Restaurants short of waiting staff need help carrying full trays out and empty plates back. The product is an indoor serving robot with three open trays. Staff load it, choose a table at the robot, and it drives there by itself. It notices when the dishes have been taken, and leaves.

A specialist maker will build 2,000 a year and sell them through dealers. Dealers must therefore be able to change the battery and the drive wheels on site with hand tools.

It works among seated guests and children, on tile, wood and short carpet at 5 to 35 °C. It has to see people and steps ahead of it, and stop when its base touches something. A spilled drink must not reach the electrics. Staff need an emergency stop to ISO 13850 that they can reach while standing.

| Need | Target or limit |
|---|---|
| Payload | 10 kg on each tray, 30 kg in all |
| Room on each tray | a 280 mm round dish lying flat, 200 mm clear above it |
| Tray height above the floor | 300 to 1,100 mm |
| Overall size | 570 × 570 × 1,450 mm at most |
| Empty mass | 70 kg at most |
| Aisle | turns round in 700 mm, with 50 mm to spare each side |
| Speed | 1 m/s |
| Laden stop from that speed | within 0.5 m, on dry and wet floors |
| Floor | strips 5 mm high, taken at speed; ramps of 1:12 |
| Push by a guest, on any part | 100 N without damage |
| Running time | 11 h on a charge, recharged within 8 h |
| Factory cost | 3,500 euros at most |

---

**What a full load asks of the wheels**

I aim for 60 kg empty, so the laden robot weighs 90 kg, or 883 N. A 1:12 ramp pulls back with 883 × sin 4.76° = 73 N. With about 12 N of rolling drag, the wheels must push 85 N. On a 139 mm wheel that is 5.9 N·m, or 3 N·m each, and 1 m/s is 137 rpm.

**Turning round in 700 mm**

The base is a 510 mm square with bowed sides and round corners. Its corners reach 279 mm from the centre. With the drive axle under the centre, it turns in a circle of 559 mm. An axle 150 mm toward one end would need only two casters, but the far corners would then sweep 823 mm. So two drive wheels stand in the middle, 400 mm apart, with two casters at each end.

**Keeping the drive tyres on the floor**

Six wheels on a rigid frame would leave the drive tyres hanging whenever the casters stand on a strip. Each drive wheel therefore sits on a swing arm of 6 mm S355 steel, pivoted 140 mm ahead of the axle. A coil spring presses the arm down 188 mm from the pivot. It gives 91 N × 188/140 = 122 N at the tyre, and the wheel's own weight brings that to about 150 N.

The pivot is only 56 mm above the floor, so braking takes just 56/140 = 0.4 of its force off the tyre. The wheel can rise almost 10 mm and drop 7 mm. I allow no more drop, because a longer stroke would go on pushing a robot that already leans.

A geared motor would lie inboard, where only 78 mm remain between the battery bay's feet and the tyre, and the arm needs that room. Gears would also be heard at the table. I choose a direct-drive hub motor of 3 N·m rated and 9 N·m peak. The rated pair gives 6/0.0695 = 86 N. The stator stands on a hollow C45 axle, which also carries the leads. The die-cast shell and cover turn on 6002 and 6003 bearings.

**Casters that give to a blow, not to a load**

Soft caster springs would let the robot lean with its dishes; rigid casters would pass each strip on to the glasses. Each caster is screwed to a hardened plunger in a long plain bush, against a spring preloaded to about 380 N. A caster's mean laden share is (883 − 300)/4 = 146 N, or 292 N if one end's pair bears it all, so the strut stays extended until a blow comes. It then gives 5 mm and meets rubber.

I estimate that the laden robot stands on an 8° slope with its dishes near the open edge, against 4.8° on the ramp.

**One column, open on three sides**

Corner posts would hold the trays more simply, but guests would have to reach between them. One column at the back edge leaves three sides open. The robot travels column first, so its main sensors look ahead beneath and above the trays.

The column's spine is a 122 × 45 mm extrusion in 6063-T6, with the cables inside. A 100 N push at the screen puts 90 N·m on it at the top gusset bolts, which is under 5 N/mm²; the alloy yields at 170. Two columns of bolts and the loom set its width, not strength.

The lowest tray rests on the base. The other two lie on die-cast A380 brackets, whose two ribs are 52 mm deep at the root. With 10 kg on the tray and 100 N on its front edge, the ribs see under 20 N/mm², and A380 yields at about 160. The trays are 290 mm apart.

**A heavy floor under a light top**

The chassis is mild steel: an 8 mm bottom plate, a 6 mm main deck, and folded walls that form the battery bay. Aluminium would be lighter, but weight this low steadies the robot, and steel costs less. Laser cutting and folding need no press tools at 2,000 a year. Tapped plates save loose nuts. The battery lies 40 mm toward the open side, against the column's weight.

**Seeing, touching and stopping**

A lidar looks out of a groove in the base. Two depth cameras look ahead, one from the base and one down from the head. Range sensors watch for low obstacles and steps, and three more watch each tray.

The bumper is two identical halves. A touch releases a switch; after 2.5 mm the bumper lands on rubber. That rubber is meant for ½ × 90 × 0.2² = 1.8 J. At full speed the energy is 45 J, so the sensors must slow the robot first.

The stop button is 1,065 mm up on the column's back, within the 0.6 to 1.7 m that ISO 13850 advises. The wheels brake at once, and 0.8 s later its two contacts have removed the drive power by separate paths.

**A working day on one pack**

At an expected mean of 57 W, 11 h take 627 Wh. A 25 Ah pack would hold just 630 Wh, and would last under 9 h once it has aged to 80 % of its capacity. I choose 25.2 V and 35 Ah, or 882 Wh: 49 cells of 21 × 70 mm stand in five rows in a case of 140 × 240 × 92 mm. That lasts 15 h when new and 12 h at 80 %.

A plug behind a hatch is simpler than a charging dock. A 6 A charger comes with the robot: 35/6 = 5.8 h leaves 2 h for the slow end of the charge.

**Where the money goes**

The cost limit favours repeated pieces. One mould makes all three trays, one makes both bumper halves, and one makes two of the three column panels. The covers are ABS and the trays PC-ABS, injection moulded with draft. The rear cover's openings are shaped so that the two halves of its mould form them without slides. Motors' active parts, casters, computer, sensors, screen and battery are bought.

**Cables, assembly and service**

Motor leads leave through the axles and hang in slack loops beside the arms. Grommets take the cables through the decks, and one loom climbs the spine.

Assembly runs upward: arms, motors and battery on the bottom plate; then the bumper, the main deck and its struts; then boards, spine and upper decks; then covers, head and trays. For a new battery, the dealer takes off the service panel, the front cover, the front bumper half and one strap, and slides the pack out. A hub motor is unclamped from below, so the robot has to be raised, and the base covers come off to unplug its leads at the drive board.

**Check against the brief**

- Payload: the two upper loads add 2 × 98 × 0.22 = 43 N·m to the spine's 90, still under 10 N/mm², so spine and brackets hold; the whole robot is to be tested.
- Tray room: met. The flat floor is 314 mm deep in the middle, with 225 mm clear under the ribs of the bracket above. On the top tray, a dish against the front rim ends before the head.
- Tray height: met, rims at 375, 665 and 955 mm.
- Size: met as drawn, 510 × 510 × 1,300 mm. The wider base named below must keep within 570 mm.
- Mass: 60 kg estimated against 70, without the brakes, scanner and feet named below; to be weighed with them.
- Aisle: met as drawn, 70 mm to spare each side. The wider base must still leave 50 mm.
- Speed: to be tested; on the level the motors have power in hand, 86 N against 12 N of drag.
- Stop: about 0.40 m on a dry floor, to be tested. Missed on wet tile, at about 0.56 m. Stronger wheel springs must add grip; how strong has to be worked out, as the empty robot then leans sooner.
- Strips: the travel suffices, as 5 mm is asked and a tyre can rise almost 10 and drop 7; the ride is to be tested. From rest against a strip, the laden robot may lack grip; the stronger springs must be sized for that too.
- Ramp: to be tested. Rated thrust is 86 N against 85 N, and each kilogram that the changes below add takes 0.9 N more, so the motors will draw on their peak torque; how warm they get is to be tested. On a wet ramp the tyres grip with only about 80 N, so it hardly brakes there, and below 73 − 8 = 65 N it wouldn't stop at any speed: only the casters' share of the rolling drag, 12 × 583/883 = 8 N, adds to the grip. The stronger springs must add grip here too. Ramps are marked in its map, and I cap its speed down them at 0.3 m/s: 80 + 8 − 73 = 15 N then stops it in 90 × 0.3²/(2 × 15) = 0.27 m, and the delay adds under 0.02 m. This takes 90 × 0.3/15 = 1.8 s, and the motors must have power all that time.
- 100 N push: missed at the head, where about 63 N can tip the empty robot over. The spine itself holds; covers and the rest are to be tested.
- Running time: 12 h by calculation with the pack aged to 80 %; to be tested. Over 11 h that leaves 706/11 − 57 = 7 W for the brakes and scanner named below; whether this is enough has to be worked out when they are chosen. Recharging takes under 8 h by calculation, with the charger supplied.
- Sensing, touch stop and emergency stop: to be tested, the last to ISO 13850. On a 1:12 ramp the emergency stop is missed: the drive power is gone after 0.8 s, and the laden robot then creeps down at up to about 0.35 m/s. The brakes named below must hold it there. On wet tile a stop from full speed takes 90/(80 + 8) = 1.0 s, so there they must finish it.
- Spills: sealing washers close the lowest tray's screw holes. The gap round the column, the vents and the loudspeaker's grille are open; where a spill runs from them has to be worked out and tested.
- Carpet, and 5 to 35 °C: not shown. The drag on carpet, the pack's capacity at 5 °C and the heat in the base at 35 °C have to be measured.
- Site service: the access is there; to be tried with dealers.
- Cost: not costed. Repeated mouldings and the laser-cut chassis serve it, but the scanner, brakes and 35 Ah pack may take it past the limit. It must be costed with them before release.

Besides the wet stop, three weaknesses remain. There is no parking brake: switched off, the motors are shorted, and a laden robot creeps down a 1:12 ramp at about 0.35 m/s, so it must be parked on the level. Each drive wheel needs a brake that a spring closes when power fails, with a hand release for pushing; the hub is full, so room for it has to be found beside the wheel. The bumper is no crash guard at full speed. A safety-rated laser scanner must slow the robot for people without relying on the navigation computer. It is bulkier than the lidar, so the base must make room for it, and it may take a large part of the 3,500 euros. And an empty robot can be tipped toward its open side by its head: with its mass over the axle and the casters turned inward, 589 N × 132/1,226 = 63 N is enough. It starts to lean at about half that, (589 − 300) × 132/1,226 = 31 N, because the drive wheels' springs still push up. Low feet round the base must catch it further out than 100 × 1,300/589 = 221 mm from the middle, for a push at the head's top edge. Feet that clear a 1:12 ramp let it lean by 1:12 before they touch, which brings its mass, by my estimate 300 mm up, another 300/12 = 25 mm toward them; that is the bottom plate's edge at 246 mm with nothing to spare, so the base must grow, and how far, with the feet's clearance over strips and ramps, has to be worked out. The model that follows has none of these changes yet, and all of them must be made before release.

design.py (build123d, millimetres) builds the pieces and their assembly, and ends with product, the parts list, where each made piece names the folder of its shop programs. Its other words: bodies: what moves as one, the first standing still; joins: how the copies of a body hold; joints: a tree, each at 0 in the pose drawn; stops: copies that meet at the end of a range; followers: pushed along until they touch; rolls: how it runs on the floor; springs: their two ends; cables: drawn only; order: each copy with the way it comes from, and how far; show: about six seconds of the product at work; along: threaded on before the wire is fixed; carries: the load of its use; yearly: how many are made in a year; spec: the ratings, loads, sizes and flows of such a product; drives: what moves each axis; tools: tool points with their payload; tolerances: datums, sizes and fits that matter, by piece. Part 1 of 4:

FILE: design.py
"""Serving robot: two hub-motor wheels, four sprung casters, one column, three trays and a touch screen."""

import functools
import math

from build123d import *


X, Y, Z = Vector(1, 0, 0), Vector(0, 1, 0), Vector(0, 0, 1)
SIDES = (-1, 1)  # left and right; along y, the open side and the column side
CLEAR = {3: 3.4, 4: 4.5, 5: 5.5, 6: 6.6}  # clearance holes, ISO 273 medium
PILOT_D, PILOT_L, BOSS_D = 2.3, 7, 6  # for 2.9 screws that cut their own thread
SHORT_PILOT_L = 5.2  # under the sensor boards
DOWEL_D, SPINE_DOWEL_D, DOWEL_L, DOWEL_DEPTH = 5, 6, 12, 6  # pins to ISO 2338, and how deep they are pressed in
DOWEL_SLOT, DOWEL_SLOT_DEPTH = (DOWEL_D + 1, DOWEL_D + 0.04), 7  # of two pins, one goes into a reamed hole, and the other into a slot that points at it
SPINE_SLOT = (SPINE_DOWEL_D + 2, SPINE_DOWEL_D + 0.04)  # the same for the spine's two, in the left gusset
DRAFT = 1
LEAD_IN = 0.5
GLUE_GAP = 0.1  # by which a bonded bore is wider than its pin

# Base: a square with bowed sides; every outline is set in from the bumper's
BASE_HALF, BASE_SIDE_R, BASE_CORNER_R = 255, 750, 182
COVER_WALL, COVER_Z0, COVER_Z1, COVER_EDGE_R = 3, 72.5, 357.5, 6  # the covers end on the bumper's ledge, and slide off over it
COVER_PROFILE = [(7, 50), (7.5, 188, 100), (30.5, 306, 250), (33.4, 365)]  # inset, height, blend
COVER_LAP, COVER_FLANGE, LID_Y = 3, 42, 116
SEAM = 0.4
SERVICE_W, SERVICE_H, SERVICE_R, SERVICE_Z, LEDGE = 362, 124, 18, 283, 8
SERVICE_SCREW_X, SERVICE_SCREW_Z, SERVICE_SEAT_Y, SERVICE_BORE = 166, 333.5, 173, 11
CAP_X, CAP_Z, CAP_D, CAP_SEAT_Y, CAP_BEAD = 163, 118, 16, 204.5, 0.3
HATCH_W, HATCH_H, HATCH_R, HATCH_Z, HATCH_WALL, HATCH_GAP, HATCH_EDGE_R = 121, 50, 8, 267.5, 2.5, 0.7, 1.2
LIP_W, LIP_H, LIP_OUT = 26, 5, 4.5  # the hatch's finger lip
HINGE_Y, HINGE_Z, HINGE_D, HATCH_LUG_X, HATCH_LUG_T, HATCH_OPEN = -220, 281.5, 3, 48.5, 3, 90
HINGE_PLAY, MAGNET_D, MAGNET_H, MAGNET_Z, PANEL_MAGNET_Z = 0.2, 6, 3, 249, 235.5
LENS_HALF, LENS_Z0, LENS_Z1, LENS_TOP_R, LENS_FOOT_R = 77.5, 167, 194, 3, 17
LENS_SUNK, LENS_RIM, LENS_FACE = 0.8, 5, 2.3  # under the skin: a rim along the lower edge and the ends, and the face behind it
LENS_WALL, LENS_BACK_Y, LENS_SCREW_X, LENS_SCREW_Z = 2, -229, 87, 181
GROOVE_Y, GROOVE_Z, GROOVE_H = 125, 222, 18  # the lidar's groove
VENT_X, VENT_Z, VENT_L, VENT_W, VENT_PITCH, VENT_ROWS = 108, 250, 56, 4, 9, 6
REAR_SCREW_Z, SCREW_BORE = 325, 9.5

# Range sensors look through an infrared pane 1 thick, 0.5 before their face
SENSOR_H, PANE_GAP, PANE_T, PANE_D = 1, 0.5, 1, 8
HOLDER_W, HOLDER_H, HOLDER_T, HOLDER_POST = 44, 18, 1.5, 3
EYE_D, EYE_WALL, EYE_SPREAD = 12, 2.5, 8
SKIRT_EYES = [(-193.5, 181, 100, 48, 0), (-80, 236.5, 100, 6, 0), (80, 236.5, 100, 6, 0), (193.5, 181, 100, 48, 0)]  # place, turn outward, dip
AHEAD_EYES = [(s * 105, 203.5, 325, 10, 20) for s in SIDES]  # an 18 degree view: a step down 700 before the leading casters reads 30 % longer than the floor
DROP_EYES = [(s * 94, -216) for s in SIDES]  # they look down 80 before the casters that lead in reverse, which is kept to 0.2 m/s
# A laden stop from 1 m/s, with 50 for the delay, takes 400 on a dry floor and 560 on wet tile (grip 0.3). No echo counts as a step.

# Bumper
BUMPER_Z0, BUMPER_Z1, BUMPER_WALL, BUMPER_FOOT_R = 32.2, 72, 3.2, 2
BUMPER_TRAVEL, BUMPER_SQUEEZE = 2.5, 3  # it lands on a buffer, and then on the plate's edge, where it still stands 1.5 before the covers
BUMPER_GAP, BUMPER_RIM, BUMPER_TOP = 4.5, 13, 3
BUMPER_SCREWS = [(-224.5, 96), (0, 226), (224.5, 96)]
CUP_W, CUP_L, CUP_WALL, CUP_SHIFT = 27, 29, 2.5, 3.5  # it hangs on the plate by three cups
SHOULDER_D, SHOULDER_L, SHOULDER_HEAD, GUIDE_PLAY, SIDE_PLAY = 5, 4, 14, 0.4, 4.4  # the middle slot guides a bumper; the outer two let it slew, so about 1 mm on a flank trips a switch
BUMPER_SPRING_X, BUMPER_SPRING_Y = 55, 216
BUMPER_PAD, BUMPER_LAND_Y = (60, 10), 250.8  # 70 Shore A, 380 N/mm: the buffer takes 1.8 J, which is the laden robot at 0.2 m/s
BUMPER_PAD_Y = BUMPER_LAND_Y - BUMPER_TRAVEL - BUMPER_PAD[1]  # its flat on the plate
SWITCH_X, SWITCH_Y, SWITCH_PITCH, SWITCH_T, SWITCH_PIN_X, FINGER_X, FINGER_L = 198, 98, 13, 5.3, 4, 206, 14
SWITCH_REST, SWITCH_FREE = 7, 9.2  # from its holes: a plunger trips at 8.4 +/- 0.3 and bottoms at 5.9, so it rests 1.1 from either

# Trays; heights from a tray's lower edge
TRAY_Z, TRAY_PITCH, TRAYS = 358, 290, 3
TRAY_HALF, TRAY_FRONT, TRAY_BACK, TRAY_WIDEST = 246, -237, 163, -25
TRAY_SIDE_R, TRAY_BACK_R, TRAY_FRONT_CORNER, TRAY_BACK_CORNER = 1500, 1300, 172, 68
TRAY_H, TRAY_WALL, TRAY_LEAN, RIM_IN, WELL_IN, WELL_Z = 17, 3, 4, 12, 20, 10.5
APRON_R, APRON_Y, COLLAR_H = 205, 108, 26
TRAY_RIB, TRAY_RIBS_X, TRAY_RIBS_Y = 1.7, (-180, -115, -51, 51, 115, 180), (-205, -162, -120, -88, -28, 30, 85)
TRAY_SCREW_Y, TRAY_BORE, TRAY_THREAD, STIFFENER_T = (-120, 85), 11, 10, 2
MAT_T, MAT_MARGIN, MAT_RIB_W, MAT_RIB_H, MAT_RIB_PITCH = 1.5, 30, 3, 0.6, 6.5
MAT_BAR_L, MAT_BAR_W, MAT_BAR_Y = 224, 5, -10  # a bar across the middle ribs
ARM_RIB_X, ARM_RIB_T, ARM_TIP_Y, ARM_WEB = 51, 5, -200, 3
ARM_RIB_EDGE = [(-200, -8), (-130, -29, 60), (125, -52.5), (143, -52.5)]
ARM_BOSS_D, ARM_BOSS_H, ARM_CROSS_Y = 11, 20, (-198, -120, -20, 85)
ROOT_T, ROOT_UP, ROOT_DOWN, ROOT_HALF, BOLT_X, ROOT_BOLT_Z = 6, 30, 54, 47, 38, (-36, 20)

# Column
COLUMN_HALF, COLUMN_FRONT, COLUMN_BOW, COLUMN_WALL = 67.5, 125, 450, 2.5
COLUMN_SEAM, COLUMN_BACK, COLUMN_FRONT_R, COLUMN_BACK_R = 160, 208, 7, 14
PANEL_FOOT, PANEL_SCREW_Z, PANEL_SEAT_Y, PANEL_THREAD = 8, 18, 132, 7.5  # above a tray's lower edge
PANEL_SCREW_X, NECK_SCREW_Z = 57, 1090
WINDOW_W, WINDOW_H, WINDOW_PITCH, WINDOW_Z = 10, 5, 45, 54
STRIP_Y, STRIP_L, STRIP_W, STRIP_R, SHELF_SCREW_X = 129.5, 104, 12, 2, 22.5
SHELF_BOARD_Y = STRIP_Y + PANE_T + PANE_GAP + SENSOR_H
GRILLE_Z, GRILLE_PITCH, GRILLE_SLOT = 1106, 5.4, 2.6
GRILLE_SPANS, GRILLE_ROWS = [(-49.5, -32), (-30, 22), (24, 49.5)], (5, 4, 5)
GRILLE_SUNK = 0.2  # the bars lie just under the skin
SPEAKER_Y, SPEAKER_Z, SPEAKER_PITCH = 134.5, 1114, 33
SPINE_HALF, SPINE_Y0, SPINE_Y1, SPINE_Z0, SPINE_Z1 = 61, 146, 191, 240, 1097
SPINE_WALL, SPINE_PAD, SPINE_BACK_WALL, SPINE_BACK_PAD = 5, 10, 3.5, 7
BACK_SCREW_X, BACK_SCREW_Z, BACK_SEAT, BACK_BORE, BACK_SLOT = 48, (440, 740, 1080), 3, 11.5, 7.5
LOOM_HOLE, LOOM_BORE, LOOM_Z = 25, 19, (275, 315)
CAMERA_W, CAMERA_H, CAMERA_T, CAMERA_R, CAMERA_LUG = 84, 22, 11, 9, 3
HOOD_GAP, HOOD_LAP, HOOD_WALL = 1, 2, 2  # the rear cover's hood stands clear round the camera's nose, and can't press on it
STOP_Z, STOP_HOLE, STOP_SEAT_D, STOP_SEAT_Y = 1065, 16.2, 44, 206.5  # 16 mm panel hole to IEC 60947-5-1
STOP_RING, STOP_WAY = 28, 25  # a ring behind the seat takes a palm's blow to the spine
ANTENNA_X, ANTENNA_Z = 38, 1150

# Head; its z is square to the screen
HEAD_W, HEAD_H, HEAD_R, HEAD_T, HEAD_LEAN, HEAD_Y, HEAD_Z = 242, 194, 36, 37, 40, 154.5, 1225.5
HEAD_WALL, HEAD_BACK_R, BEZEL_T = 2.5, 7, 3
SCREEN_W, SCREEN_H = 204, 115
HEAD_SLOT_W, HEAD_SLOT_H, HEAD_SLOT_DEPTH = 55, 14, 17
BEZEL_SCREWS, BEZEL_BOSS_Z = [(x, y) for x in (-92, 92) for y in (-77, 77)], -14
HEAD_SCREWS, HEAD_LOOM_Y, HEAD_LOOM_D = [(x, y) for x in (-34, 34) for y in (-38, 10)], -14, 36
HEAD_BOARD_Y, HEAD_BOARD_Z, HEAD_BRACKET_HALF, HEAD_BOLT_Z = 43, -26, 50, (1040, 1072)
HEAD_CAMERA_Y, HEAD_CAMERA_Z, CHIN_BOARD_Z = 78, HEAD_WALL - HEAD_T + CAMERA_T, -4  # the camera looks out of the head's back, ahead and down at the floor

# Chassis
PLATE_Z, PLATE_T, PLATE_IN = 38, 8, 9
DECK_Z, DECK_T, DECK_IN = 152, 6, 18
TOP_IN, TOP_BACK_Y = 47, 112
FRAME_T, BRACKET_T, LIGHT_T = 5, 4, 2
FOOT_L, FOOT_HOLE = 29, 20  # a frame flange and its screw line, from the web's far face
PLATE_TOP, DECK_TOP, TOP_Z = PLATE_Z + PLATE_T, DECK_Z + DECK_T, TRAY_Z + STIFFENER_T - FRAME_T
BAY_X, BAY_HALF, BAY_SCREW_Y = 73, 85, (-65, 0, 65)
POST_X, POST_Y, POST_W, POST_SCREW_Y = 172, 62, 44, 12
GUSSET_X, GUSSET_L, GUSSET_SCREW_Y, GUSSET_BOLT_Z, GUSSET_DOWEL_Z = 56, 110, (14, 55, 96), (254, 291, 328), 272.5
CLEAT_W, CLEAT_FOOT, CLEAT_LEG, CLEAT_SCREWS, CLEAT_HOLES = 22, 23, 42, [(-5.5, 16), (5.5, 16)], (TOP_Z - SERVICE_SCREW_Z, DECK_Z - CAP_Z)
CAP_CLEAT_Y, SERVICE_CLEAT_Y, CAMERA_CLEAT_Y = 202, 158, 228
BATTERY_W, BATTERY_L, BATTERY_H, BATTERY_Y, BATTERY_PAD_R = 140, 240, 92, -40, 8  # it lies toward the open side, against the column's weight
FOAM_T, BATTERY_PAD_T = 4, 3  # the pads round the battery, free and squeezed
SIDE_PAD, SIDE_PAD_Z = (150, 14, 4), (66, 129)  # length, width, corner; between battery and bay wall
STRAP_W, STRAP_SCREW_X, STRAP_SCREW_Y = 60, 18, 140
PILLAR_H, PILLARS = 60, [(s * x, y) for s in SIDES for x, y in ((88, -172), (110, -52))]
SHELF_Z = DECK_TOP + PILLAR_H  # the electronics deck
SHELF_TOP = SHELF_Z + BRACKET_T
SHELF_OUTLINE = [(50, -226, 8), (164, -150, 20), (164, -14, 8)]
SHELF_CABLE_HOLES = [(-24, -150), (24, -150)]
SOCKET_Y, SOCKET_HALF, SOCKET_Z, SOCKET_TOP, STRIKE_Y, STRIKE_HALF = -206, 44, 264, 291, -229.5, 14
SOCKET_SCREWS = [(-30, -217.5), (30, -217.5)]
INLET_X, INLET_HOLE = -23, 20.2  # GX20 socket
CAM_X, CAM_HOLE, CAM_KEY = 23, 22.5, (3.2, 12.85)  # the main switch: 22 mm panel hole with key notch to IEC 60947-5-1
CAM_W, CAM_L, CAM_NECK, CAM_STEP = 43, 62, 8, 60  # its knob turns from on through off to push
LIDAR_Y, LIDAR_Z, LIDAR_W, LIDAR_PITCH, LIDAR_SCREW_X = 180, 181, 60, 44, 53
GROMMET_HOLE, GROMMET_BORE, GROMMETS = 20, 15, [(-84, -200), (84, -200), (-116, 76), (116, 76), (50, -190), (0, 136)]
FAN_AT, FAN_W, FAN_T, FAN_PITCH, FAN_BORE = (4, -66), 60, 15, 50, 57
COMPUTER_AT, COMPUTER_W, COMPUTER_L, COMPUTER_H, COMPUTER_PITCH = (-94, -100), 110, 76, 38, (122, 56)

# Boards: width, length, and the pitch of their screws
BOARD_T, STANDOFF_H, BOARD_HOLE = 1.6, 8, 3.2
POWER_BOARD, POWER_AT = (140, 100, 130, 90), (0, -96)
DRIVE_BOARD, DRIVE_AT = (100, 90, 90, 80), (116, 8)
CONTROL_BOARD, CONTROL_AT = (100, 80, 90, 70), (98, -104)
HEAD_BOARD = (70, 44, 60, 34)
SHELF_BOARD = (102, 18, 2 * SHELF_SCREW_X, 0)
LIGHT_BOARD = (184, 22, 2 * LENS_SCREW_X, 0)
RANGE_BOARD = (40, 16, 32, 0)

# Where the plugs stand on the boards
POWER_PORTS = {
    "battery": (48, -40), "switch": (0, -40), "charger": (54, -22), "left drive": (-24, 40), "right drive": (12, 40), "computer": (-60, 0),
    "stop": (-46, 40), "fan": (62, -9), "head": (62, 3), "lidar": (62, 15), "control": (44, 43),
}
DRIVE_PORTS = {"supply": (-30, 31), "motor": (0, 36.5), "short": (31, 39.8), "encoder": (45, -12), "bus": (45, -27)}
CONTROL_PORTS = {
    "supply": (-43, 18.5), "computer": (-42, -22), "left drive": (-31, 33), "right drive": (-18, 33),
    "column": (-5, 33), "skirt": (8, 33), "ahead": (21, 33), "floor": (34, 33), "light": (-22, -33), **{f"bumper {k + 1}": (-6 + 11 * k, -33) for k in range(4)},
}
HEAD_PORTS = {"supply": (14, -16), "screen": (28, -6), "audio": (28, 6), "speaker": (16, 16)}
CHAIN_PORTS = {"in": (-6, 0), "out": (6, 0)}  # underneath the sensor boards

# Casters and their struts
CASTER_X, CASTER_W = 143, 26
CASTER_Y, LEADING_CASTER = 152, (109, 168)  # the pair under the column stands further out, and clear of the swing arms
CASTER_D, CASTER_H, CASTER_TRAIL, CASTER_HEAD, CASTER_STEM, CASTER_OPENING = 65, 90, 20, 44, 25, 110
CASTER_HEX, CASTER_HEX_H = 24, 5  # a spanner holds the caster here, against one on the plunger's flats
GUIDE_BORE, GUIDE_D, GUIDE_L, GUIDE_FLANGE, GUIDE_FLANGE_T, GUIDE_PCD, GUIDE_SEAT = 20, 32, 80, 54, 8, 43, 3  # long plain bush with a middle flange, in the sizes of LMFC20; its solid ends are the strut's stops
STRUT_TRAVEL, BUFFER_BORE, BUFFER_D, REBOUND_T, STRUT_WASHER_T = 5, 19.8, 28, 3, 2  # the buffer is stretched over the plunger
GUIDE_TOP, STRUT_SEAT = DECK_Z + (GUIDE_L - GUIDE_FLANGE_T) / 2, CASTER_H - CASTER_HEX_H
PLUNGER_CLIP = GUIDE_TOP + REBOUND_T + STRUT_WASHER_T - CASTER_H
PLUNGER_D, PLUNGER_L, PLUNGER_GROOVE, PLUNGER_FLATS, PLUNGER_FLATS_L = GUIDE_BORE - 0.01, PLUNGER_CLIP + 4, 19, 17, 7  # ground shaft, h6; groove to DIN 471
BUFFER_L = GUIDE_TOP - GUIDE_L - STRUT_TRAVEL - CASTER_H

# Swing arms
WHEEL_X, WHEEL_D = 200, 139
AXLE_Z = WHEEL_D / 2
SWING_X, SWING_T, SWING_W, SWING_EARS, SWING_TAIL = 138, 6, 44, 48, 66
SWING_KNEES = (50, 104, 124, 62)  # where the outer and the inner edge turn, to pass before the tyre
SWING_UP, SWING_DOWN = 4, 3  # a wheel rises 10 and drops 7: enough for the casters on a 13 mm sill, and no more, lest its spring push a leaning robot over
PIVOT_X, PIVOT_Y, PIVOT_Z = 187, 140, 56  # far ahead and low: braking takes 0.4 of its force off the tyre
PIVOT_D, PIVOT_L, EAR_W, EAR_R = 10, 55, 20, 9
PIN_D, PIN_GROOVE, PIN_CLIP = PIVOT_D - 0.04, 9.6, SWING_EARS / 2 + 0.2  # groove to DIN 471
BLOCK_W, BLOCK_L, BLOCK_H, BLOCK_R, BLOCK_SCREW_Y, BLOCK_DOWEL_X, BUSH_D, BUSH_L = 33.6, 44, 22, 4, 16, 10, 12, 12
CLAMP_W, CLAMP_L, CLAMP_H, CLAMP_SCREWS, CLAMP_DOWELS = 40, 40, 24.5, [(x, y) for x in (-12, 12) for y in (-13, 13)], [(0, -14), (0, 14)]
SPRING_POST_Y, SPRING_POST_D, SPRING_POST_HEAD, SPRING_POST_NECK, POST_THREAD, ARM_STOP_L = -48, 10, 20, 70.3, 12, 20
POST_SLOT = (13, 18)

# Hub motor; its z runs outward from the middle of the tyre
TYRE_W, TYRE_CELLS, TYRE_CELL_R, TYRE_CELL_D, TREAD_W = 40, 36, 62, 5.5, 2
RIM_D, RIM_FLANGE_D, RIM_GRIP, LOBE_D, HUB_WALL = 105, 118, 7, 7, 3.5
ROTOR_D, ROTOR_L, MAGNET_BORE, POLES, STATOR_D, STACK, TEETH = 98, 22, 87, 20, 86, 20, 18
GATE_FLAT = RIM_FLANGE_D / 2 - 0.4  # where the castings' gates are trimmed
HUB_SCREW_R, HUB_SCREWS, SPIGOT_L, SPIGOT_D = 52.5, 6, 3, ROTOR_D - 0.05
INNER_BEARING, INNER_BEARING_Z = (17, 35, 10, 22.8), -28  # 6003: bore, outside, width, inner ring
OUTER_BEARING, OUTER_BEARING_Z = (15, 32, 9, 20.4), 17  # 6002
INNER_SEAT, OUTER_SEAT = INNER_BEARING[1] - 0.014, OUTER_BEARING[1] - 0.014  # the middle of M7
SEAL_D, SEAL_W, COVER_BOSS_D, COVER_BOSS_Z, SHELL_BOSS_D, END_PLAY = 30, 7, 42, -36, 39, 0.2
AXLE_END, AXLE_FLATS, AXLE_BORE, COLLAR_D, STATOR_SEAT, STATOR_Z0, STATOR_Z1 = -88, 14, 8.5, 22.5, 20, -2, 14
KEY_W, KEY_L, KEY_DEPTH, LEAD_SLOT_W, LEAD_SLOT_L = 6, 14, 3.5, 7, 14  # key to DIN 6885
AXLE_TIP, AXLE_BORE_END, READER_R, HUB_THREAD = OUTER_BEARING_Z + OUTER_BEARING[2] - 0.5, STATOR_Z0 - 7, 20, 8
SCALE_BORE, SCALE_D, SCALE_T = 33, 44, 3.5  # the encoder's ring
SCALE_SEAT, SCALE_BOSS_D, SCALE_SUNK = SCALE_D + 0.04, 49, 2  # its recess is bored with the bearing's seat
STATOR_WEB_Z, STATOR_WEB_T, READER_FLANGE_T, READER_PEG_D = 2, 4, 1.5, 2
READER_Z = STATOR_WEB_Z + STATOR_WEB_T
READER_PEGS, READER_SCREWS = ([(s * READER_R * math.sin(math.radians(a)), READER_R * math.cos(math.radians(a))) for s in SIDES] for a in (17, 32))
MOTOR_CORES, ENCODER_CORE, POTTING_L = [(2.3 * k, 0.8) for k in (-1, 0, 1)], (0, -2), 8  # where the leads lie in the axle's bore
CLAMP_SLOT = (INNER_BEARING[0] + 0.04, AXLE_FLATS - 0.2)
SWING_Z = AXLE_Z + AXLE_FLATS / 2

# Springs: wire, outside diameter, active coils, free length, fitted length
WHEEL_SPRING = (2.5, 28, 7.5, 98, DECK_Z - SWING_Z - SWING_T)  # 150 N on a tyre, and 110 N with the leading casters on a 13 mm sill
STRUT_SPRING = (5, 44, 4.5, 75, DECK_Z - GUIDE_FLANGE_T - STRUT_SEAT)  # 380 N as fitted and 500 N on the buffer: a strut gives to a blow, and not to load, braking or a ramp
# With 3 x 10 kg the robot stands on a slope of 11 degrees toward its open side, and of 8 with the dishes 65 nearer that edge.
BUMPER_SPRING = (0.9, 13, 6, 34, 24)

# Where the screws stand
TRAY_LEVELS = [TRAY_Z + k * TRAY_PITCH for k in range(TRAYS)]
TRAY_SCREWS = [(s * ARM_RIB_X, y) for s in SIDES for y in TRAY_SCREW_Y]
CASTERS = [(s * x, y) for x, y in ((CASTER_X, -CASTER_Y), LEADING_CASTER) for s in SIDES]
GUIDE_HOLES = [(GUIDE_PCD / 2 * math.cos(k * math.pi / 2), GUIDE_PCD / 2 * math.sin(k * math.pi / 2)) for k in range(4)]
HUB_HOLES = [(HUB_SCREW_R * math.cos(a), HUB_SCREW_R * math.sin(a)) for a in (2 * math.pi * k / HUB_SCREWS for k in range(HUB_SCREWS))]
GUIDE_SCREWS = [(x + u, y + v) for x, y in CASTERS for u, v in GUIDE_HOLES]
BAY_SCREWS = [(s * (BAY_X + FOOT_HOLE), y) for s in SIDES for y in BAY_SCREW_Y]
BLOCK_SCREWS = [(s * PIVOT_X, PIVOT_Y + e * BLOCK_SCREW_Y) for s in SIDES for e in SIDES]
BLOCK_DOWELS = [(s * PIVOT_X + e * BLOCK_DOWEL_X, PIVOT_Y + e * BLOCK_SCREW_Y) for s in SIDES for e in SIDES]
SPRING_POSTS = [(s * SWING_X, SPRING_POST_Y) for s in SIDES]
STRAP_SCREWS = [(s * STRAP_SCREW_X, BATTERY_Y + e * STRAP_SCREW_Y) for e in (1, -1) for s in SIDES]
POST_LINES = [e * POST_Y + k * POST_SCREW_Y for e in SIDES for k in SIDES]
FOOT_SCREWS = [(s * (POST_X + FOOT_HOLE), y) for s in SIDES for y in POST_LINES] + [(s * (GUSSET_X + FRAME_T - FOOT_HOLE), y) for s in SIDES for y in GUSSET_SCREW_Y]
TOP_SCREWS = [(s * (POST_X + FRAME_T - FOOT_HOLE), y) for s in SIDES for y in POST_LINES] + [(s * (GUSSET_X + FOOT_HOLE), y) for s in SIDES for y in GUSSET_SCREW_Y]
DECK_CLEATS = [(s * CAP_X, e * CAP_CLEAT_Y) for e in SIDES for s in SIDES] + [(s * BACK_SCREW_X, CAMERA_CLEAT_Y) for s in SIDES]
TOP_CLEATS = [(s * SERVICE_SCREW_X, -SERVICE_CLEAT_Y) for s in SIDES]
LIDAR_FEET = [(s * LIDAR_SCREW_X, LIDAR_Y + y) for s in SIDES for y in (-24, 0)]
SHOULDER_SCREWS = [(x, e * y) for e in SIDES for x, y in BUMPER_SCREWS]
SWITCHES = [(s * SWITCH_X, e * SWITCH_Y) for e in SIDES for s in SIDES]
SWITCH_SCREWS = [(x + s * SWITCH_PITCH / 2, y) for x, y in SWITCHES for s in SIDES]
PANEL_SCREWS = [(s * PANEL_SCREW_X, z) for z in [*(u + PANEL_SCREW_Z for u in TRAY_LEVELS), NECK_SCREW_Z] for s in SIDES]
SPINE_BOLTS = [(s * BOLT_X, z) for z in [*GUSSET_BOLT_Z, *(u + h for u in TRAY_LEVELS[1:] for h in ROOT_BOLT_Z), *HEAD_BOLT_Z] for s in SIDES]
BACK_SCREWS = [(s * BACK_SCREW_X, z) for z in BACK_SCREW_Z for s in SIDES]
SPINE_BACK_SCREWS = BACK_SCREWS + [(s * BACK_SCREW_X, REAR_SCREW_Z) for s in SIDES]
SPINE_DOWELS = [(s * BOLT_X, GUSSET_DOWEL_Z) for s in SIDES]
SPINE_LOOM_HOLES = [*LOOM_Z, *(u + WINDOW_Z for u in TRAY_LEVELS)]
HEAD_PLANE = Plane((0, HEAD_Y, HEAD_Z), x_dir=X, z_dir=(0, -math.cos(math.radians(HEAD_LEAN)), math.sin(math.radians(HEAD_LEAN))))


def grid(at, across, along):
    """The corners of a screw pattern about a point; two, if it has no length."""
    return [(at[0] + s * across / 2, at[1] + e * along / 2) for s in SIDES for e in (SIDES if along else (0,))]


def cleat_screws(cleats):
    return [(x + u, y - math.copysign(d, y)) for x, y in cleats for u, d in CLEAT_SCREWS]


DECK_STANDOFFS = grid(POWER_AT, *POWER_BOARD[2:]) + [p for s in SIDES for p in grid((s * DRIVE_AT[0], DRIVE_AT[1]), *DRIVE_BOARD[2:])]
SHELF_STANDOFFS = grid(CONTROL_AT, *CONTROL_BOARD[2:])
CAMERA_SCREWS = grid((0, HEAD_CAMERA_Y), 2 * BACK_SCREW_X, 0)


# ---------------------------------------------------------------- shapes that many pieces use


def tan(degrees):
    return math.tan(math.radians(degrees))


def rounded(points, closed=True):
    """Lines through corners (x, y), with an arc at each corner (x, y, radius)."""
    spots, corners = [Vector(p[0], p[1]) for p in points], []
    for k, (p, here) in enumerate(zip(points, spots)):
        if len(p) < 3:
            corners.append((here, None, here))
            continue
        back, on = (spots[k - 1] - here).normalized(), (spots[(k + 1) % len(spots)] - here).normalized()
        half = math.radians(back.get_angle(on)) / 2
        reach = p[2] / math.tan(half)
        corners.append((here + back * reach, here + (back + on).normalized() * (p[2] / math.sin(half) - p[2]), here + on * reach))
    edges = []
    for k, (start, middle, end) in enumerate(corners):
        following = corners[(k + 1) % len(corners)][0]
        if middle is not None:
            edges.append(Edge.make_three_point_arc(start, middle, end))
        if (closed or k < len(corners) - 1) and (following - end).length > 1e-6:
            edges.append(Edge.make_line(end, following))
    return edges


def shape(points, plane=Plane.XY):
    """A face with these corners, which looks along the plane's normal."""
    face = Face(Wire(rounded(points)))
    return plane * (face if face.normal_at().Z > 0 else -face)


def both_sides(points):
    """The corners of a right half, and then those of its mirror image."""
    return [*points, *((-p[0], *p[1:]) for p in reversed(points))]


def box_corners(x0, x1, y0, y1, r=0):
    return [(x, y, r) if r else (x, y) for x, y in ((x0, y0), (x1, y0), (x1, y1), (x0, y1))]


def facing(at, way):
    """A plane at that point, which looks that way; its x is the product's, where it can be."""
    return Plane(at, x_dir=Y if abs(Vector(way).X) > 0.9 else X, z_dir=way)


def prism(face, length, draft=0):
    way = face.normal_at() * length
    return Solid.extrude_taper(face, way, draft) if draft else Solid.extrude(face, way)


def pad(at, way, w, h, r, length, draft=0):
    """A block with round corners, which narrows by its draft as it runs that way."""
    return prism(shape(box_corners(-w / 2, w / 2, -h / 2, h / 2, r), facing(at, way)), length, draft)


def peg(at, way, d, length, draft=0):
    """A round boss or hole, which narrows by its draft as it runs that way."""
    if draft:
        return Solid.make_cone(d / 2, d / 2 - length * tan(draft), length, facing(at, way))
    return Solid.make_cylinder(d / 2, length, facing(at, way))


def block(x0, x1, y0, y1, z0, z1):
    return Solid.make_box(abs(x1 - x0), abs(y1 - y0), abs(z1 - z0), Plane((min(x0, x1), min(y0, y1), min(z0, z1))))


def across(points, half=300, x=0):
    """A side view, with corners (y, z), drawn out across the product."""
    return prism(shape(points, Plane.YZ.offset(x - half)), 2 * half)


def section(points):
    """Half of a round piece, with corners (radius, z), to be revolved."""
    return shape(points, Plane.XZ)


def flange(at, out, up, t, leg, angle=90):
    """A bend of inner radius t and its leg. The sheet runs toward out, ends at the point at on its inner face, and folds toward up.
    leg: its corners (along the bend, up from the bend's end), from one end of the bend to the other."""
    along = Vector(abs(out.cross(up).X), abs(out.cross(up).Y), abs(out.cross(up).Z))
    at, axis = Vector(at), Axis(Vector(at) + up * t, out.cross(up))
    ends = [at + along * leg[0][0], at + along * leg[-1][0]]
    bend = Solid.revolve(Face(Wire.make_polygon([ends[0], ends[1], ends[1] - up * t, ends[0] - up * t])), angle, axis)
    return [bend, Solid.extrude(shape(leg, Plane(at, x_dir=along, z_dir=along.cross(out))), -up * t).rotate(axis, angle)]


def leg(u0, u1, length, r=4):
    return [(u0, 0), (u0, length, r), (u1, length, r), (u1, 0)]


def plan(sides, corners):
    """An outline of eight tangent arcs (centre, radius, from, to): four sides (apex, radius) from +x round to -y, and the corner after each."""
    ways = [X, Y, -X, -Y]
    centres = [Vector(apex) - way * r for (apex, r), way in zip(sides, ways)]
    hubs = []
    for k, r in enumerate(corners):
        a, b, ra, rb = centres[k], centres[(k + 1) % 4], sides[k][1] - r, sides[(k + 1) % 4][1] - r
        step = (b - a).normalized()
        foot = (ra**2 - rb**2 + (b - a).length ** 2) / (2 * (b - a).length)
        hubs.append(a + step * foot + Z.cross(step) * math.sqrt(ra**2 - foot**2))
    heading = lambda centre, hub: math.degrees(math.atan2((hub - centre).Y, (hub - centre).X))
    arcs = []
    for k in range(4):
        arcs.append((centres[k], sides[k][1], heading(centres[k], hubs[k - 1]), heading(centres[k], hubs[k])))
        arcs.append((hubs[k], corners[k], heading(centres[k], hubs[k]), heading(centres[(k + 1) % 4], hubs[k])))
    return [(centre, r, start, start + (end - start) % 360) for centre, r, start, end in arcs]


def outline(arcs, inset, z=0):
    point = lambda centre, r, angle: centre + X.rotate(Axis.Z, angle) * (r - inset) + Z * z
    return Face(Wire([Edge.make_three_point_arc(*(point(centre, r, a) for a in (start, (start + end) / 2, end))) for centre, r, start, end in arcs]))


def swept(arcs, profile):
    """The body whose side is a profile of corners (inset, z), led all round an outline."""
    faces = [outline(arcs, *profile[0]), outline(arcs, *profile[-1])]
    for centre, r, start, end in arcs:
        way = X.rotate(Axis.Z, start)
        plane = Plane(centre + way * r, x_dir=-way, z_dir=Z.cross(way))
        faces += [Face.revolve(plane * edge, end - start, Axis(centre, Z)) for edge in rounded(profile, closed=False)]
    return Solid(Shell(faces)).fix()


def drill(points, d, z=-1, length=30):
    """Cuts upright holes in the piece that is being built."""
    add([peg((x, y, z), Z, d, length) for x, y in points], mode=Mode.SUBTRACT)


BASE = plan([(way * BASE_HALF, BASE_SIDE_R) for way in (X, Y, -X, -Y)], [BASE_CORNER_R] * 4)
TRAY = plan(
    [((TRAY_HALF, TRAY_WIDEST), TRAY_SIDE_R), ((0, TRAY_BACK), TRAY_BACK_R), ((-TRAY_HALF, TRAY_WIDEST), TRAY_SIDE_R), ((0, TRAY_FRONT), BASE_SIDE_R)],
    [TRAY_BACK_CORNER, TRAY_BACK_CORNER, TRAY_FRONT_CORNER, TRAY_FRONT_CORNER],
)


# ---------------------------------------------------------------- base covers


@functools.cache
def tub(side, depth):
    """One half of the base, that deep under its skin; it runs a little past the seam."""
    top = lambda y: COVER_Z1 - depth - y * tan(DRAFT)
    with BuildPart() as body:
        add(swept(BASE, [(p[0] + depth, *p[1:]) for p in COVER_PROFILE]))
        add(across([(-10 * side, 40), (300 * side, 40), (300 * side, top(300)), (-10 * side, top(-10))]), mode=Mode.INTERSECT)
        if depth < COVER_EDGE_R - 1:
            lid = body.faces().filter_by(GeomType.PLANE).sort_by(Axis.Z)[-1]
            fillet([e for e in lid.edges() if e.geom_type != GeomType.LINE], COVER_EDGE_R - depth)
    return body.solid()


def layer(tool, outer, inner, side=-1):
    """What lies of a tool between two depths under the base's skin."""
    with BuildPart() as body:
        add(tool)
        add(tub(side, outer), mode=Mode.INTERSECT)
        if inner:
            add(tub(side, inner), mode=Mode.SUBTRACT)
    return body.part


def under_cover(side):
    return across([(-20 * side, 30), (BASE_HALF * side, 30), (BASE_HALF * side, COVER_Z0), (-20 * side, COVER_Z0 + 2.7)])


def top_openings(side):
    """What is open in the top of a cover: all that the tray hides, and the spine's way."""
    middle = prism(outline(BASE, COVER_FLANGE, COVER_Z1 - 15), 30) & block(-300, 300, -300, LID_Y, 0, 400)
    spine = prism(shape(both_sides([(SPINE_HALF + 3, LID_Y - 1), (SPINE_HALF + 1, SPINE_Y1 + 2, 4)]), Plane.XY.offset(COVER_Z1 - 15)), 30)
    return [middle, spine] if side > 0 else [middle]


def cover_shell(side):
    """The wall of a base cover, with its half of the lap at the seam."""
    with BuildPart() as shell:
        add(tub(side, 0))
        add(tub(side, COVER_WALL), mode=Mode.SUBTRACT)
        add(under_cover(side), mode=Mode.SUBTRACT)
        for opening in top_openings(side):
            add(opening, mode=Mode.SUBTRACT)
        add(block(-300, 300, -20 * side, COVER_LAP if side < 0 else SEAM / 2, 0, 400), mode=Mode.SUBTRACT)
        if side < 0:
            add(block(-300, 300, -SEAM / 2, 9, 0, 400) - tub(side, COVER_WALL / 2 + 0.1), mode=Mode.SUBTRACT)
            for s in SIDES:  # draft inside the lap
                flared = tub(side, COVER_WALL - 0.15).rotate(Axis((s * BASE_HALF, -8, 0), Z), -s * DRAFT)
                add(flared & block(s * 200, s * 300, -8, 4, 0, COVER_Z1 - 12), mode=Mode.SUBTRACT)
        else:
            add(layer(block(-300, 300, -9, COVER_LAP + SEAM, 0, 400), COVER_WALL / 2 - 0.1, 0, side), mode=Mode.SUBTRACT)
    return shell.part


def service_outline(grow, draft=2):
    """The service panel's outline, drawn in from the front."""
    grow += 40 * tan(draft)
    return pad((0, -260, SERVICE_Z), Y, SERVICE_W + 2 * grow, SERVICE_H + 2 * grow, SERVICE_R + grow, 120, draft)


def hatch_outline(grow, lift=0):
    return pad((0, -260, HATCH_Z + lift / 2), Y, HATCH_W + 2 * grow, HATCH_H + 2 * grow + lift, HATCH_R + grow, 60)


def lens_outline(shrink, y, lift=0):
    half = [(LENS_HALF - shrink, LENS_Z0 + shrink, LENS_FOOT_R - shrink), (LENS_HALF - shrink, LENS_Z1 - shrink + lift, max(LENS_TOP_R - shrink, 1))]
    return shape(both_sides(half), facing((0, y, 0), -Y))


def cap_bosses(side):
    return [layer(peg((s * CAP_X, side * CAP_CLEAT_Y, CAP_Z), Y * side, CAP_D + 4.5, 40, -DRAFT), 1, 0, side) for s in SIDES]


def cap_bores(side):
    bores = [peg((s * CAP_X, side * CAP_SEAT_Y, CAP_Z), Y * side, CAP_D, 40, -0.6) for s in SIDES]
    return bores + [peg((s * CAP_X, side * CAP_CLEAT_Y, CAP_Z), Y * side, CLEAR[4], 5) for s in SIDES]


def front_cover_openings():
    rebate = layer(service_outline(0), -1, COVER_WALL)
    passages = [peg((s * SERVICE_SCREW_X, 13 - SERVICE_SEAT_Y, SERVICE_SCREW_Z), -Y, SERVICE_BORE + 6, 40, -DRAFT) & service_outline(-0.5) for s in SIDES]
    return [rebate, layer(service_outline(-LEDGE), -1, 7), *passages, *cap_bores(-1)]


def make_front_cover():
    with BuildPart() as cover:
        add(cover_shell(-1))
        add(layer(service_outline(2.5), COVER_WALL - 1, COVER_WALL + 2) & block(-300, 300, -300, 0, 0, COVER_Z1 - 8))  # ledge for the service panel
        add(cap_bosses(-1))
        for s in SIDES:  # bosses for the lens and its board
            at = (s * LENS_SCREW_X, LENS_BACK_Y - LENS_WALL, LENS_SCREW_Z)
            add(layer(peg(at, -Y, BOSS_D, 20, -DRAFT), 1, 0))
            add(peg(at, -Y, PILOT_D, 8), mode=Mode.SUBTRACT)
        for opening in front_cover_openings():
            add(opening, mode=Mode.SUBTRACT)
        add(prism(lens_outline(0, LENS_BACK_Y), 30), mode=Mode.SUBTRACT)
    return cover.part


def groove(grow):
    near, far = GROOVE_H / 2 + grow, GROOVE_H / 2 + grow + (300 - GROOVE_Y) * tan(DRAFT)
    return across([(GROOVE_Y - grow, GROOVE_Z - near, 2 + grow), (300, GROOVE_Z - far), (300, GROOVE_Z + far), (GROOVE_Y - grow, GROOVE_Z + near, 2 + grow)])


def lidar_way():
    """The lidar stands up through the groove's floor."""
    half = LIDAR_W / 2 + 3
    return prism(shape(both_sides([(half + 5, GROOVE_Y - 5), (half, LIDAR_Y + half, 12)]), Plane.XY.offset(GROOVE_Z - GROOVE_H / 2 - 10)), GROOVE_H + 7.8)


def eye(x, y, z, turn, dip):
    """The seat of a sensor's window in the rear cover; it looks out. A level one stands upright."""
    look = Y.rotate(Axis.X, -dip).rotate(Axis.Z, -math.copysign(turn, x))
    return Plane((x, y, z), x_dir=look.cross(Z) if dip else Z, z_dir=look)


COVER_EYES = [eye(*sizes) for sizes in SKIRT_EYES + AHEAD_EYES]


def funnel(seat, wall, length=30):
    """It opens from a window's seat, wide enough for the sensor's view and for the mould's pull."""
    view, pull = seat.z_dir * length, Y * (length / seat.z_dir.Y)
    far, r = Plane(seat.origin + (view + pull) / 2, x_dir=seat.x_dir, z_dir=seat.z_dir), EYE_D / 2 + wall
    return Solid.make_loft([Wire.make_circle(r, seat), Wire.make_circle(r + (view - pull).length / 2 + length * tan(EYE_SPREAD), far)], ruled=True)


def hood(wall):
    grow = HOOD_GAP + wall
    return pad((0, CAMERA_CLEAT_Y + CAMERA_T - HOOD_LAP, CAP_Z), Y, CAMERA_W + 2 * grow, CAMERA_H + 2 * grow, CAMERA_R + grow, 14, -5)


def rear_cover_openings():
    return [
        groove(0),
        *cap_bores(1),
        *(peg((s * BACK_SCREW_X, SPINE_Y1 + BACK_SEAT, REAR_SCREW_Z), Y, SCREW_BORE, 40, -DRAFT) for s in SIDES),
        *(peg((s * BACK_SCREW_X, SPINE_Y1, REAR_SCREW_Z), Y, CLEAR[4], 5) for s in SIDES),
        hood(0),
        *(funnel(seat, 0) for seat in COVER_EYES),
    ]


def make_rear_cover():
    with BuildPart() as cover:
        add(cover_shell(1))
        add(layer(groove(COVER_WALL), 1, 0, 1))
        add(cap_bosses(1))
        add([layer(peg((s * BACK_SCREW_X, SPINE_Y1, REAR_SCREW_Z), Y, SCREW_BORE + 4.5, 40, -DRAFT), 1, 0, 1) for s in SIDES])
        add(layer(hood(HOOD_WALL), 1, 0, 1))
        add([layer(funnel(seat, EYE_WALL), 1, 0, 1) for seat in COVER_EYES])
        for opening in rear_cover_openings():
            add(opening, mode=Mode.SUBTRACT)
        add(lidar_way(), mode=Mode.SUBTRACT)
        add([pad((s * VENT_X, 170, VENT_Z + k * VENT_PITCH), Y, VENT_L, VENT_W, VENT_W / 2, 80) for s in SIDES for k in range(VENT_ROWS)], mode=Mode.SUBTRACT)
    return cover.part


def make_sensor_window():
    """Its face at z = 0 is glued to a seat, in whose mouth its ring centres it; it carries a range board behind its pane."""
    posts, board = grid((0, 0), *RANGE_BOARD[2:]), -HOLDER_T - PANE_GAP - SENSOR_H
    with BuildPart() as window:
        add(pad((0, 0, -HOLDER_T), Z, HOLDER_W, HOLDER_H, 3, HOLDER_T, DRAFT))
        add(peg((0, 0, 0), Z, EYE_D - 0.4, 1, 45))
        add(peg((0, 0, PANE_T - HOLDER_T), Z, PANE_D, 3, -EYE_SPREAD), mode=Mode.SUBTRACT)
        add([peg((x, y, 0), Z, BOSS_D - 0.6, HOLDER_POST, DRAFT) for x, y in posts])
        add([peg((x, y, -HOLDER_T), -Z, BOSS_D - 0.6, PANE_GAP + SENSOR_H, DRAFT) for x, y in posts])
        drill(posts, PILOT_D, board, SHORT_PILOT_L)
    return window.part


def service_panel_bores():
    bores = [peg((s * SERVICE_SCREW_X, -SERVICE_SEAT_Y, SERVICE_SCREW_Z), -Y, SERVICE_BORE, 30, -DRAFT) for s in SIDES]
    return bores + [peg((s * SERVICE_SCREW_X, -SERVICE_CLEAT_Y, SERVICE_SCREW_Z), -Y, CLEAR[4], 20, -0.6) for s in SIDES]


def magnet_seat(z):
    """Gives the piece that is being built a boss for a magnet, which holds on the socket bracket's strike."""
    add(layer(peg((0, STRIKE_Y, z), -Y, MAGNET_D + 3, 12, -DRAFT), 1, 0))
    add(peg((0, STRIKE_Y, z), -Y, MAGNET_D + GLUE_GAP, MAGNET_H), mode=Mode.SUBTRACT)


def make_service_panel():
    with BuildPart() as panel:
        add(layer(service_outline(-SEAM), 0, COVER_WALL))
        magnet_seat(PANEL_MAGNET_Z)  # holds the lower edge
        add(layer(peg((0, STRIKE_Y, PANEL_MAGNET_Z), -Y, MAGNET_D - 1.5, 12, DRAFT), COVER_WALL, 0), mode=Mode.SUBTRACT)
        for s in SIDES:
            add(layer(peg((s * SERVICE_SCREW_X, 2.5 - SERVICE_SEAT_Y, SERVICE_SCREW_Z), -Y, SERVICE_BORE + 4, 30, -DRAFT), 1, 0))
            add(peg((s * SERVICE_SCREW_X, -SERVICE_CLEAT_Y, SERVICE_SCREW_Z), -Y, 9, SERVICE_SEAT_Y - SERVICE_CLEAT_Y - 1, -DRAFT))
        for bore in service_panel_bores():
            add(bore, mode=Mode.SUBTRACT)
        add(hatch_outline(HATCH_GAP, lift=1.2), mode=Mode.SUBTRACT)
    return panel.part


def make_hatch(drilled=True):
    with BuildPart() as hatch:
        add(layer(hatch_outline(0), 0, HATCH_WALL))
        outside = [face for face in hatch.faces() if face.normal_at().Y < -0.5]
        fillet([edge for face in outside for edge in face.edges() if sum(edge in other.edges() for other in outside) == 1], HATCH_EDGE_R)
        for s in SIDES:  # hinge lugs
            lug = pad((s * (HATCH_LUG_X + HATCH_LUG_T / 2), HINGE_Y - 12, HINGE_Z), Y, HATCH_LUG_T + 0.2, 9, 0.8, 16, 0.6)
            add(layer(lug, 1, 0))
        if drilled:
            add(peg((-70, HINGE_Y, HINGE_Z), X, HINGE_D + GLUE_GAP, 140), mode=Mode.SUBTRACT)
        magnet_seat(MAGNET_Z)  # the catch
        foot = HATCH_Z - HATCH_H / 2
        skin = hatch.part.bounding_box().min.Y
        with BuildSketch(facing((0, skin + 2, foot), -Y)):  # finger lip
            Ellipse(LIP_W / 2, LIP_H + 1)
        side = [(skin + 2, foot + 0.1), (skin - LIP_OUT, foot + 0.4), (skin - LIP_OUT, foot + 2.4, 1), (skin + 2, foot + LIP_H + 0.9)]
        add(extrude(amount=LIP_OUT + 2, mode=Mode.PRIVATE) & across(side))
    return hatch.part


def make_light_lens():
    with BuildPart() as lens:
        add(layer(prism(lens_outline(0.05, LENS_BACK_Y), 25, 0.6), LENS_SUNK, 0))
        add(layer(prism(lens_outline(LENS_RIM, LENS_BACK_Y - 9, lift=10), 15, -10), -1, LENS_FACE), mode=Mode.SUBTRACT)
        add(pad((0, LENS_BACK_Y, LENS_SCREW_Z), -Y, 2 * LENS_SCREW_X + 10, 10, 5, LENS_WALL))  # ears
        add(layer(prism(lens_outline(LENS_WALL, LENS_BACK_Y + 1), 25, 0.6), LENS_FACE + LENS_WALL, 0), mode=Mode.SUBTRACT)
        add([peg((s * LENS_SCREW_X, LENS_BACK_Y, LENS_SCREW_Z), -Y, BOARD_HOLE, 5) for s in SIDES], mode=Mode.SUBTRACT)
    return lens.part


def cap_seat():
    """Brings the front cover to where a cap is built."""
    return Location(facing((CAP_X, -CAP_SEAT_Y, CAP_Z), -Y)).inverse()


def make_screw_cap():
    """A soft plug whose face follows the cover; it stands on the floor of its bore."""
    seat = cap_seat()
    with BuildPart() as cap:
        add(peg((0, 0, 0), Z, CAP_D + 0.04, 25, -0.6))
        with Locations((0, 0, 2)):  # a bead that is squeezed in the bore
            Torus(CAP_D / 2 + CAP_BEAD - 1, 1)
        add(seat * tub(-1, 0.5), mode=Mode.INTERSECT)
        add(peg((0, 0, 0), Z, CAP_D - 4, 25, DRAFT) & (seat * tub(-1, 2.5)), mode=Mode.SUBTRACT)
    return cap.part

def bumper_cups(wall):
    """The cups that hang from the ledge and lie on the bottom plate, or their hollows."""
    floor = PLATE_TOP + (SHOULDER_L - 0.2 if wall else 0.2)
    middles = [(x, y + CUP_SHIFT, BUMPER_Z1) for x, y in BUMPER_SCREWS]
    return [pad(at, -Z, CUP_W - 2 * wall, CUP_L - 2 * wall, 5 - wall, BUMPER_Z1 - floor, DRAFT) for at in middles]


def between_bumpers():
    return across([(-300, 0), (BUMPER_GAP + 1, 0), (BUMPER_GAP, 80), (-300, 80)])


def make_bumper():
    """The half on the column side; the other is the same piece. It is open underneath, and is screwed on from above.
    It is widest at its foot, so that a wall meets it in line with the buffer and the plate."""
    lean, ledge, stroke = (BUMPER_Z1 - BUMPER_Z0) * tan(DRAFT), BUMPER_Z1 - BUMPER_TOP, BUMPER_TRAVEL + BUMPER_SQUEEZE + 0.5
    with BuildPart() as bumper:
        add(swept(BASE, [(60, BUMPER_Z0), (0, BUMPER_Z0, BUMPER_FOOT_R), (lean, BUMPER_Z1, 1.5), (60, BUMPER_Z1)]))
        add(swept(BASE, [(BUMPER_WALL, BUMPER_Z0 - 1), (BUMPER_WALL + lean, ledge, 1), (BUMPER_RIM, ledge), (BUMPER_RIM + 0.1, BUMPER_Z1 + 1)]), mode=Mode.SUBTRACT)
        add(between_bumpers(), mode=Mode.SUBTRACT)
        add(bumper_cups(0))
        add(pad((0, BUMPER_LAND_Y + 1, ledge + 1), -Z, BUMPER_PAD[0], 2.5, 0.6, ledge - PLATE_Z + 3, 0.6))  # a flat land for the buffer
        for s in SIDES:  # spring seats, and the fingers that hold the switches' plungers
            seat, finger = BUMPER_SPRING_Y + BUMPER_SPRING[4], SWITCH_Y - SWITCH_REST
            add(pad((s * BUMPER_SPRING_X, seat + 1.2, BUMPER_Z1), -Z, 14, 3, 0.6, 37, 0.6))
            add(pad((s * BUMPER_SPRING_X, seat + 6, ledge + 1), -Z, 2.2, 10.4, 0.5, 33, 0.6))
            add(pad((s * FINGER_X, finger - 1.26, BUMPER_Z1), -Z, FINGER_L, 3, 0.6, BUMPER_Z1 - PLATE_TOP - 0.4, 0.6))
        add(bumper_cups(CUP_WALL), mode=Mode.SUBTRACT)
        for x, y in BUMPER_SCREWS:  # slots for the shoulder screws; the bumper rests on the flat ends of the outer two
            wide, spare = SHOULDER_D + (SIDE_PLAY if x else GUIDE_PLAY), 0 if x else 1
            add(pad((x, y + (stroke - spare) / 2, PLATE_TOP), Z, wide, SHOULDER_D + stroke + spare, SHOULDER_D / 2 - 0.1, SHOULDER_L), mode=Mode.SUBTRACT)
    return bumper.part


def make_bumper_buffer():
    with BuildPart() as buffer:
        Box(*BUMPER_PAD, PLATE_T, align=(Align.CENTER, Align.MIN, Align.MIN))
    return buffer.part


# ---------------------------------------------------------------- column


def column_section(side, depth, z=0, past=0.0):
    """The front (-1) or back (1) of the column's section, that deep under its skin; it runs past the seam."""
    apex, corner = (COLUMN_FRONT, COLUMN_FRONT_R) if side < 0 else (COLUMN_BACK, COLUMN_BACK_R)
    half = COLUMN_HALF - depth
    with BuildSketch() as face:
        add(shape(both_sides([(half + past * tan(1.5), COLUMN_SEAM - side * past), (half - 60 * tan(1.5), COLUMN_SEAM + side * 60)])))
        with Locations((0, apex - side * COLUMN_BOW)):
            Circle(COLUMN_BOW - depth, mode=Mode.INTERSECT)
        fillet([v for v in face.vertices() if abs(v.Y - COLUMN_SEAM) > past + 1], corner - depth)
    return Pos(0, 0, z) * face.face()


def column_body(side, depth, z0, z1, past=0.0):
    return Solid.extrude(column_section(side, depth, z0, past), Z * (z1 - z0))


def column_shell(side, z0, z1):
    with BuildPart() as shell:
        add(column_body(side, 0, z0, z1, -SEAM / 2))
        add(column_body(side, COLUMN_WALL, z0 - 1, z1 + 1, 1), mode=Mode.SUBTRACT)
    return shell.part


def under_skin(tools, side=-1):
    """Bosses, cut off inside the column's wall."""
    return [tool & column_body(side, 1, -100, 1300, 5) for tool in tools]


def panel_bores(heights):
    bores = [peg((s * PANEL_SCREW_X, PANEL_SEAT_Y, z), -Y, SCREW_BORE, 10, -DRAFT) for s in SIDES for z in heights]
    return bores + [peg((s * PANEL_SCREW_X, SPINE_Y0, z), -Y, CLEAR[4], 16, -0.6) for s in SIDES for z in heights]


def windows(wall):
    """The three windows of a panel, or the collars that lead them in to the strip."""
    return [pad((k * WINDOW_PITCH, STRIP_Y, WINDOW_Z), -Y, WINDOW_W + 2 * wall, WINDOW_H + 2 * wall, WINDOW_H / 2 + wall, 10, -DRAFT) for k in (-1, 0, 1)]


def past_panel(z, way):
    """All that lies below (-1) or above (1) a panel's end, which has draft."""
    return across([(COLUMN_FRONT - 5, z + 20 * way), (COLUMN_SEAM, z + 20 * way), (COLUMN_SEAM, z - 0.05 * way), (COLUMN_FRONT - 5, z - 0.5 * way)])


def face_panel(top, heights):
    """A front panel of the column, from the lower edge of its tray: three windows, and bosses for its screws and its sensor board."""
    with BuildPart() as panel:
        add(column_shell(-1, PANEL_FOOT, top))
        add(past_panel(PANEL_FOOT, -1), mode=Mode.SUBTRACT)
        for z in heights:
            for s in SIDES:
                add(under_skin([peg((s * PANEL_SCREW_X, PANEL_SEAT_Y + 2, z), -Y, SCREW_BORE + 3.5, 12, -DRAFT)]))
                add(peg((s * PANEL_SCREW_X, SPINE_Y0, z), -Y, 8, SPINE_Y0 - PANEL_SEAT_Y - 1, -0.6))
        add(under_skin(windows(1.4)))  # collars, and the strip's flat seat
        add(pad((0, STRIP_Y, WINDOW_Z), Y, STRIP_L + 1, STRIP_W + 1, STRIP_R, 3, -DRAFT), mode=Mode.SUBTRACT)
        add(under_skin([peg((s * SHELF_SCREW_X, SHELF_BOARD_Y, WINDOW_Z), -Y, BOSS_D, 12, -DRAFT) for s in SIDES]))
        add([peg((s * SHELF_SCREW_X, SHELF_BOARD_Y, WINDOW_Z), -Y, PILOT_D, SHORT_PILOT_L) for s in SIDES], mode=Mode.SUBTRACT)
        for bore in panel_bores(heights):
            add(bore, mode=Mode.SUBTRACT)
        add(windows(0), mode=Mode.SUBTRACT)
    return panel.part


def make_column_panel():
    top = TRAY_PITCH + PANEL_FOOT
    with BuildPart() as panel:
        add(face_panel(top, [PANEL_SCREW_Z]))
        add(past_panel(top, 1), mode=Mode.SUBTRACT)
        wide, narrow, boss, rib = ARM_BOSS_D / 2 + 0.7, ARM_RIB_T / 2 + 0.5, -ARM_BOSS_H - 1, ARM_RIB_EDGE[-1][1] - 0.7
        way = [(wide, 20), (wide, boss, 2), (narrow, boss), (narrow - 0.6, rib, 1), (0.6 - narrow, rib, 1), (-narrow, boss), (-wide, boss, 2), (-wide, -9, 2)]
        add(prism(shape(both_sides([(ARM_RIB_X + x, TRAY_PITCH + z, *r) for x, z, *r in way]), facing((0, SPINE_Y0, 0), -Y)), 30), mode=Mode.SUBTRACT)  # the tray's bracket passes here
    return panel.part


def under_head(z=0):
    """All that lies on the head's side of its back."""
    return Pos(0, 0, -z) * (HEAD_PLANE * block(-200, 200, -300, 300, -HEAD_T - SEAM, 300))


def make_neck_panel():
    level = TRAY_LEVELS[-1]
    foot = GRILLE_Z - level
    with BuildPart() as panel:
        add(face_panel(HEAD_Z - level, [PANEL_SCREW_Z, NECK_SCREW_Z - level]))
        for (a, b), rows in zip(GRILLE_SPANS, GRILLE_ROWS):
            add([pad(((a + b) / 2, COLUMN_FRONT - 1, foot + k * GRILLE_PITCH), Y, b - a, GRILLE_SLOT, GRILLE_SLOT / 2, 8) for k in range(rows)], mode=Mode.SUBTRACT)
            bars = block(a + 2, b - 2, COLUMN_FRONT - 1, COLUMN_FRONT + 8, foot, foot + (rows - 1) * GRILLE_PITCH)
            add([bars - column_body(-1, GRILLE_SUNK, 0, 300), bars & column_body(-1, COLUMN_WALL - GRILLE_SUNK, 0, 300)], mode=Mode.SUBTRACT)
        speaker = grid((0, SPEAKER_Z - level), SPEAKER_PITCH, SPEAKER_PITCH)
        add(under_skin([peg((x, SPEAKER_Y, z), -Y, BOSS_D - 0.6, 12, -0.6) for x, z in speaker]))
        add([peg((x, SPEAKER_Y, z), -Y, PILOT_D, PILOT_L + 0.8) for x, z in speaker], mode=Mode.SUBTRACT)
        add(under_head(level), mode=Mode.SUBTRACT)
    return panel.part


def make_window_strip():
    """One flat pane behind a panel's three windows; the board's bosses locate it."""
    with BuildPart() as strip:
        with BuildSketch():
            RectangleRounded(STRIP_L, STRIP_W, STRIP_R)
            with Locations(*grid((0, 0), 2 * SHELF_SCREW_X, 0)):
                Circle(BOSS_D / 2 + 0.25, mode=Mode.SUBTRACT)
        extrude(amount=PANE_T)
    return strip.part
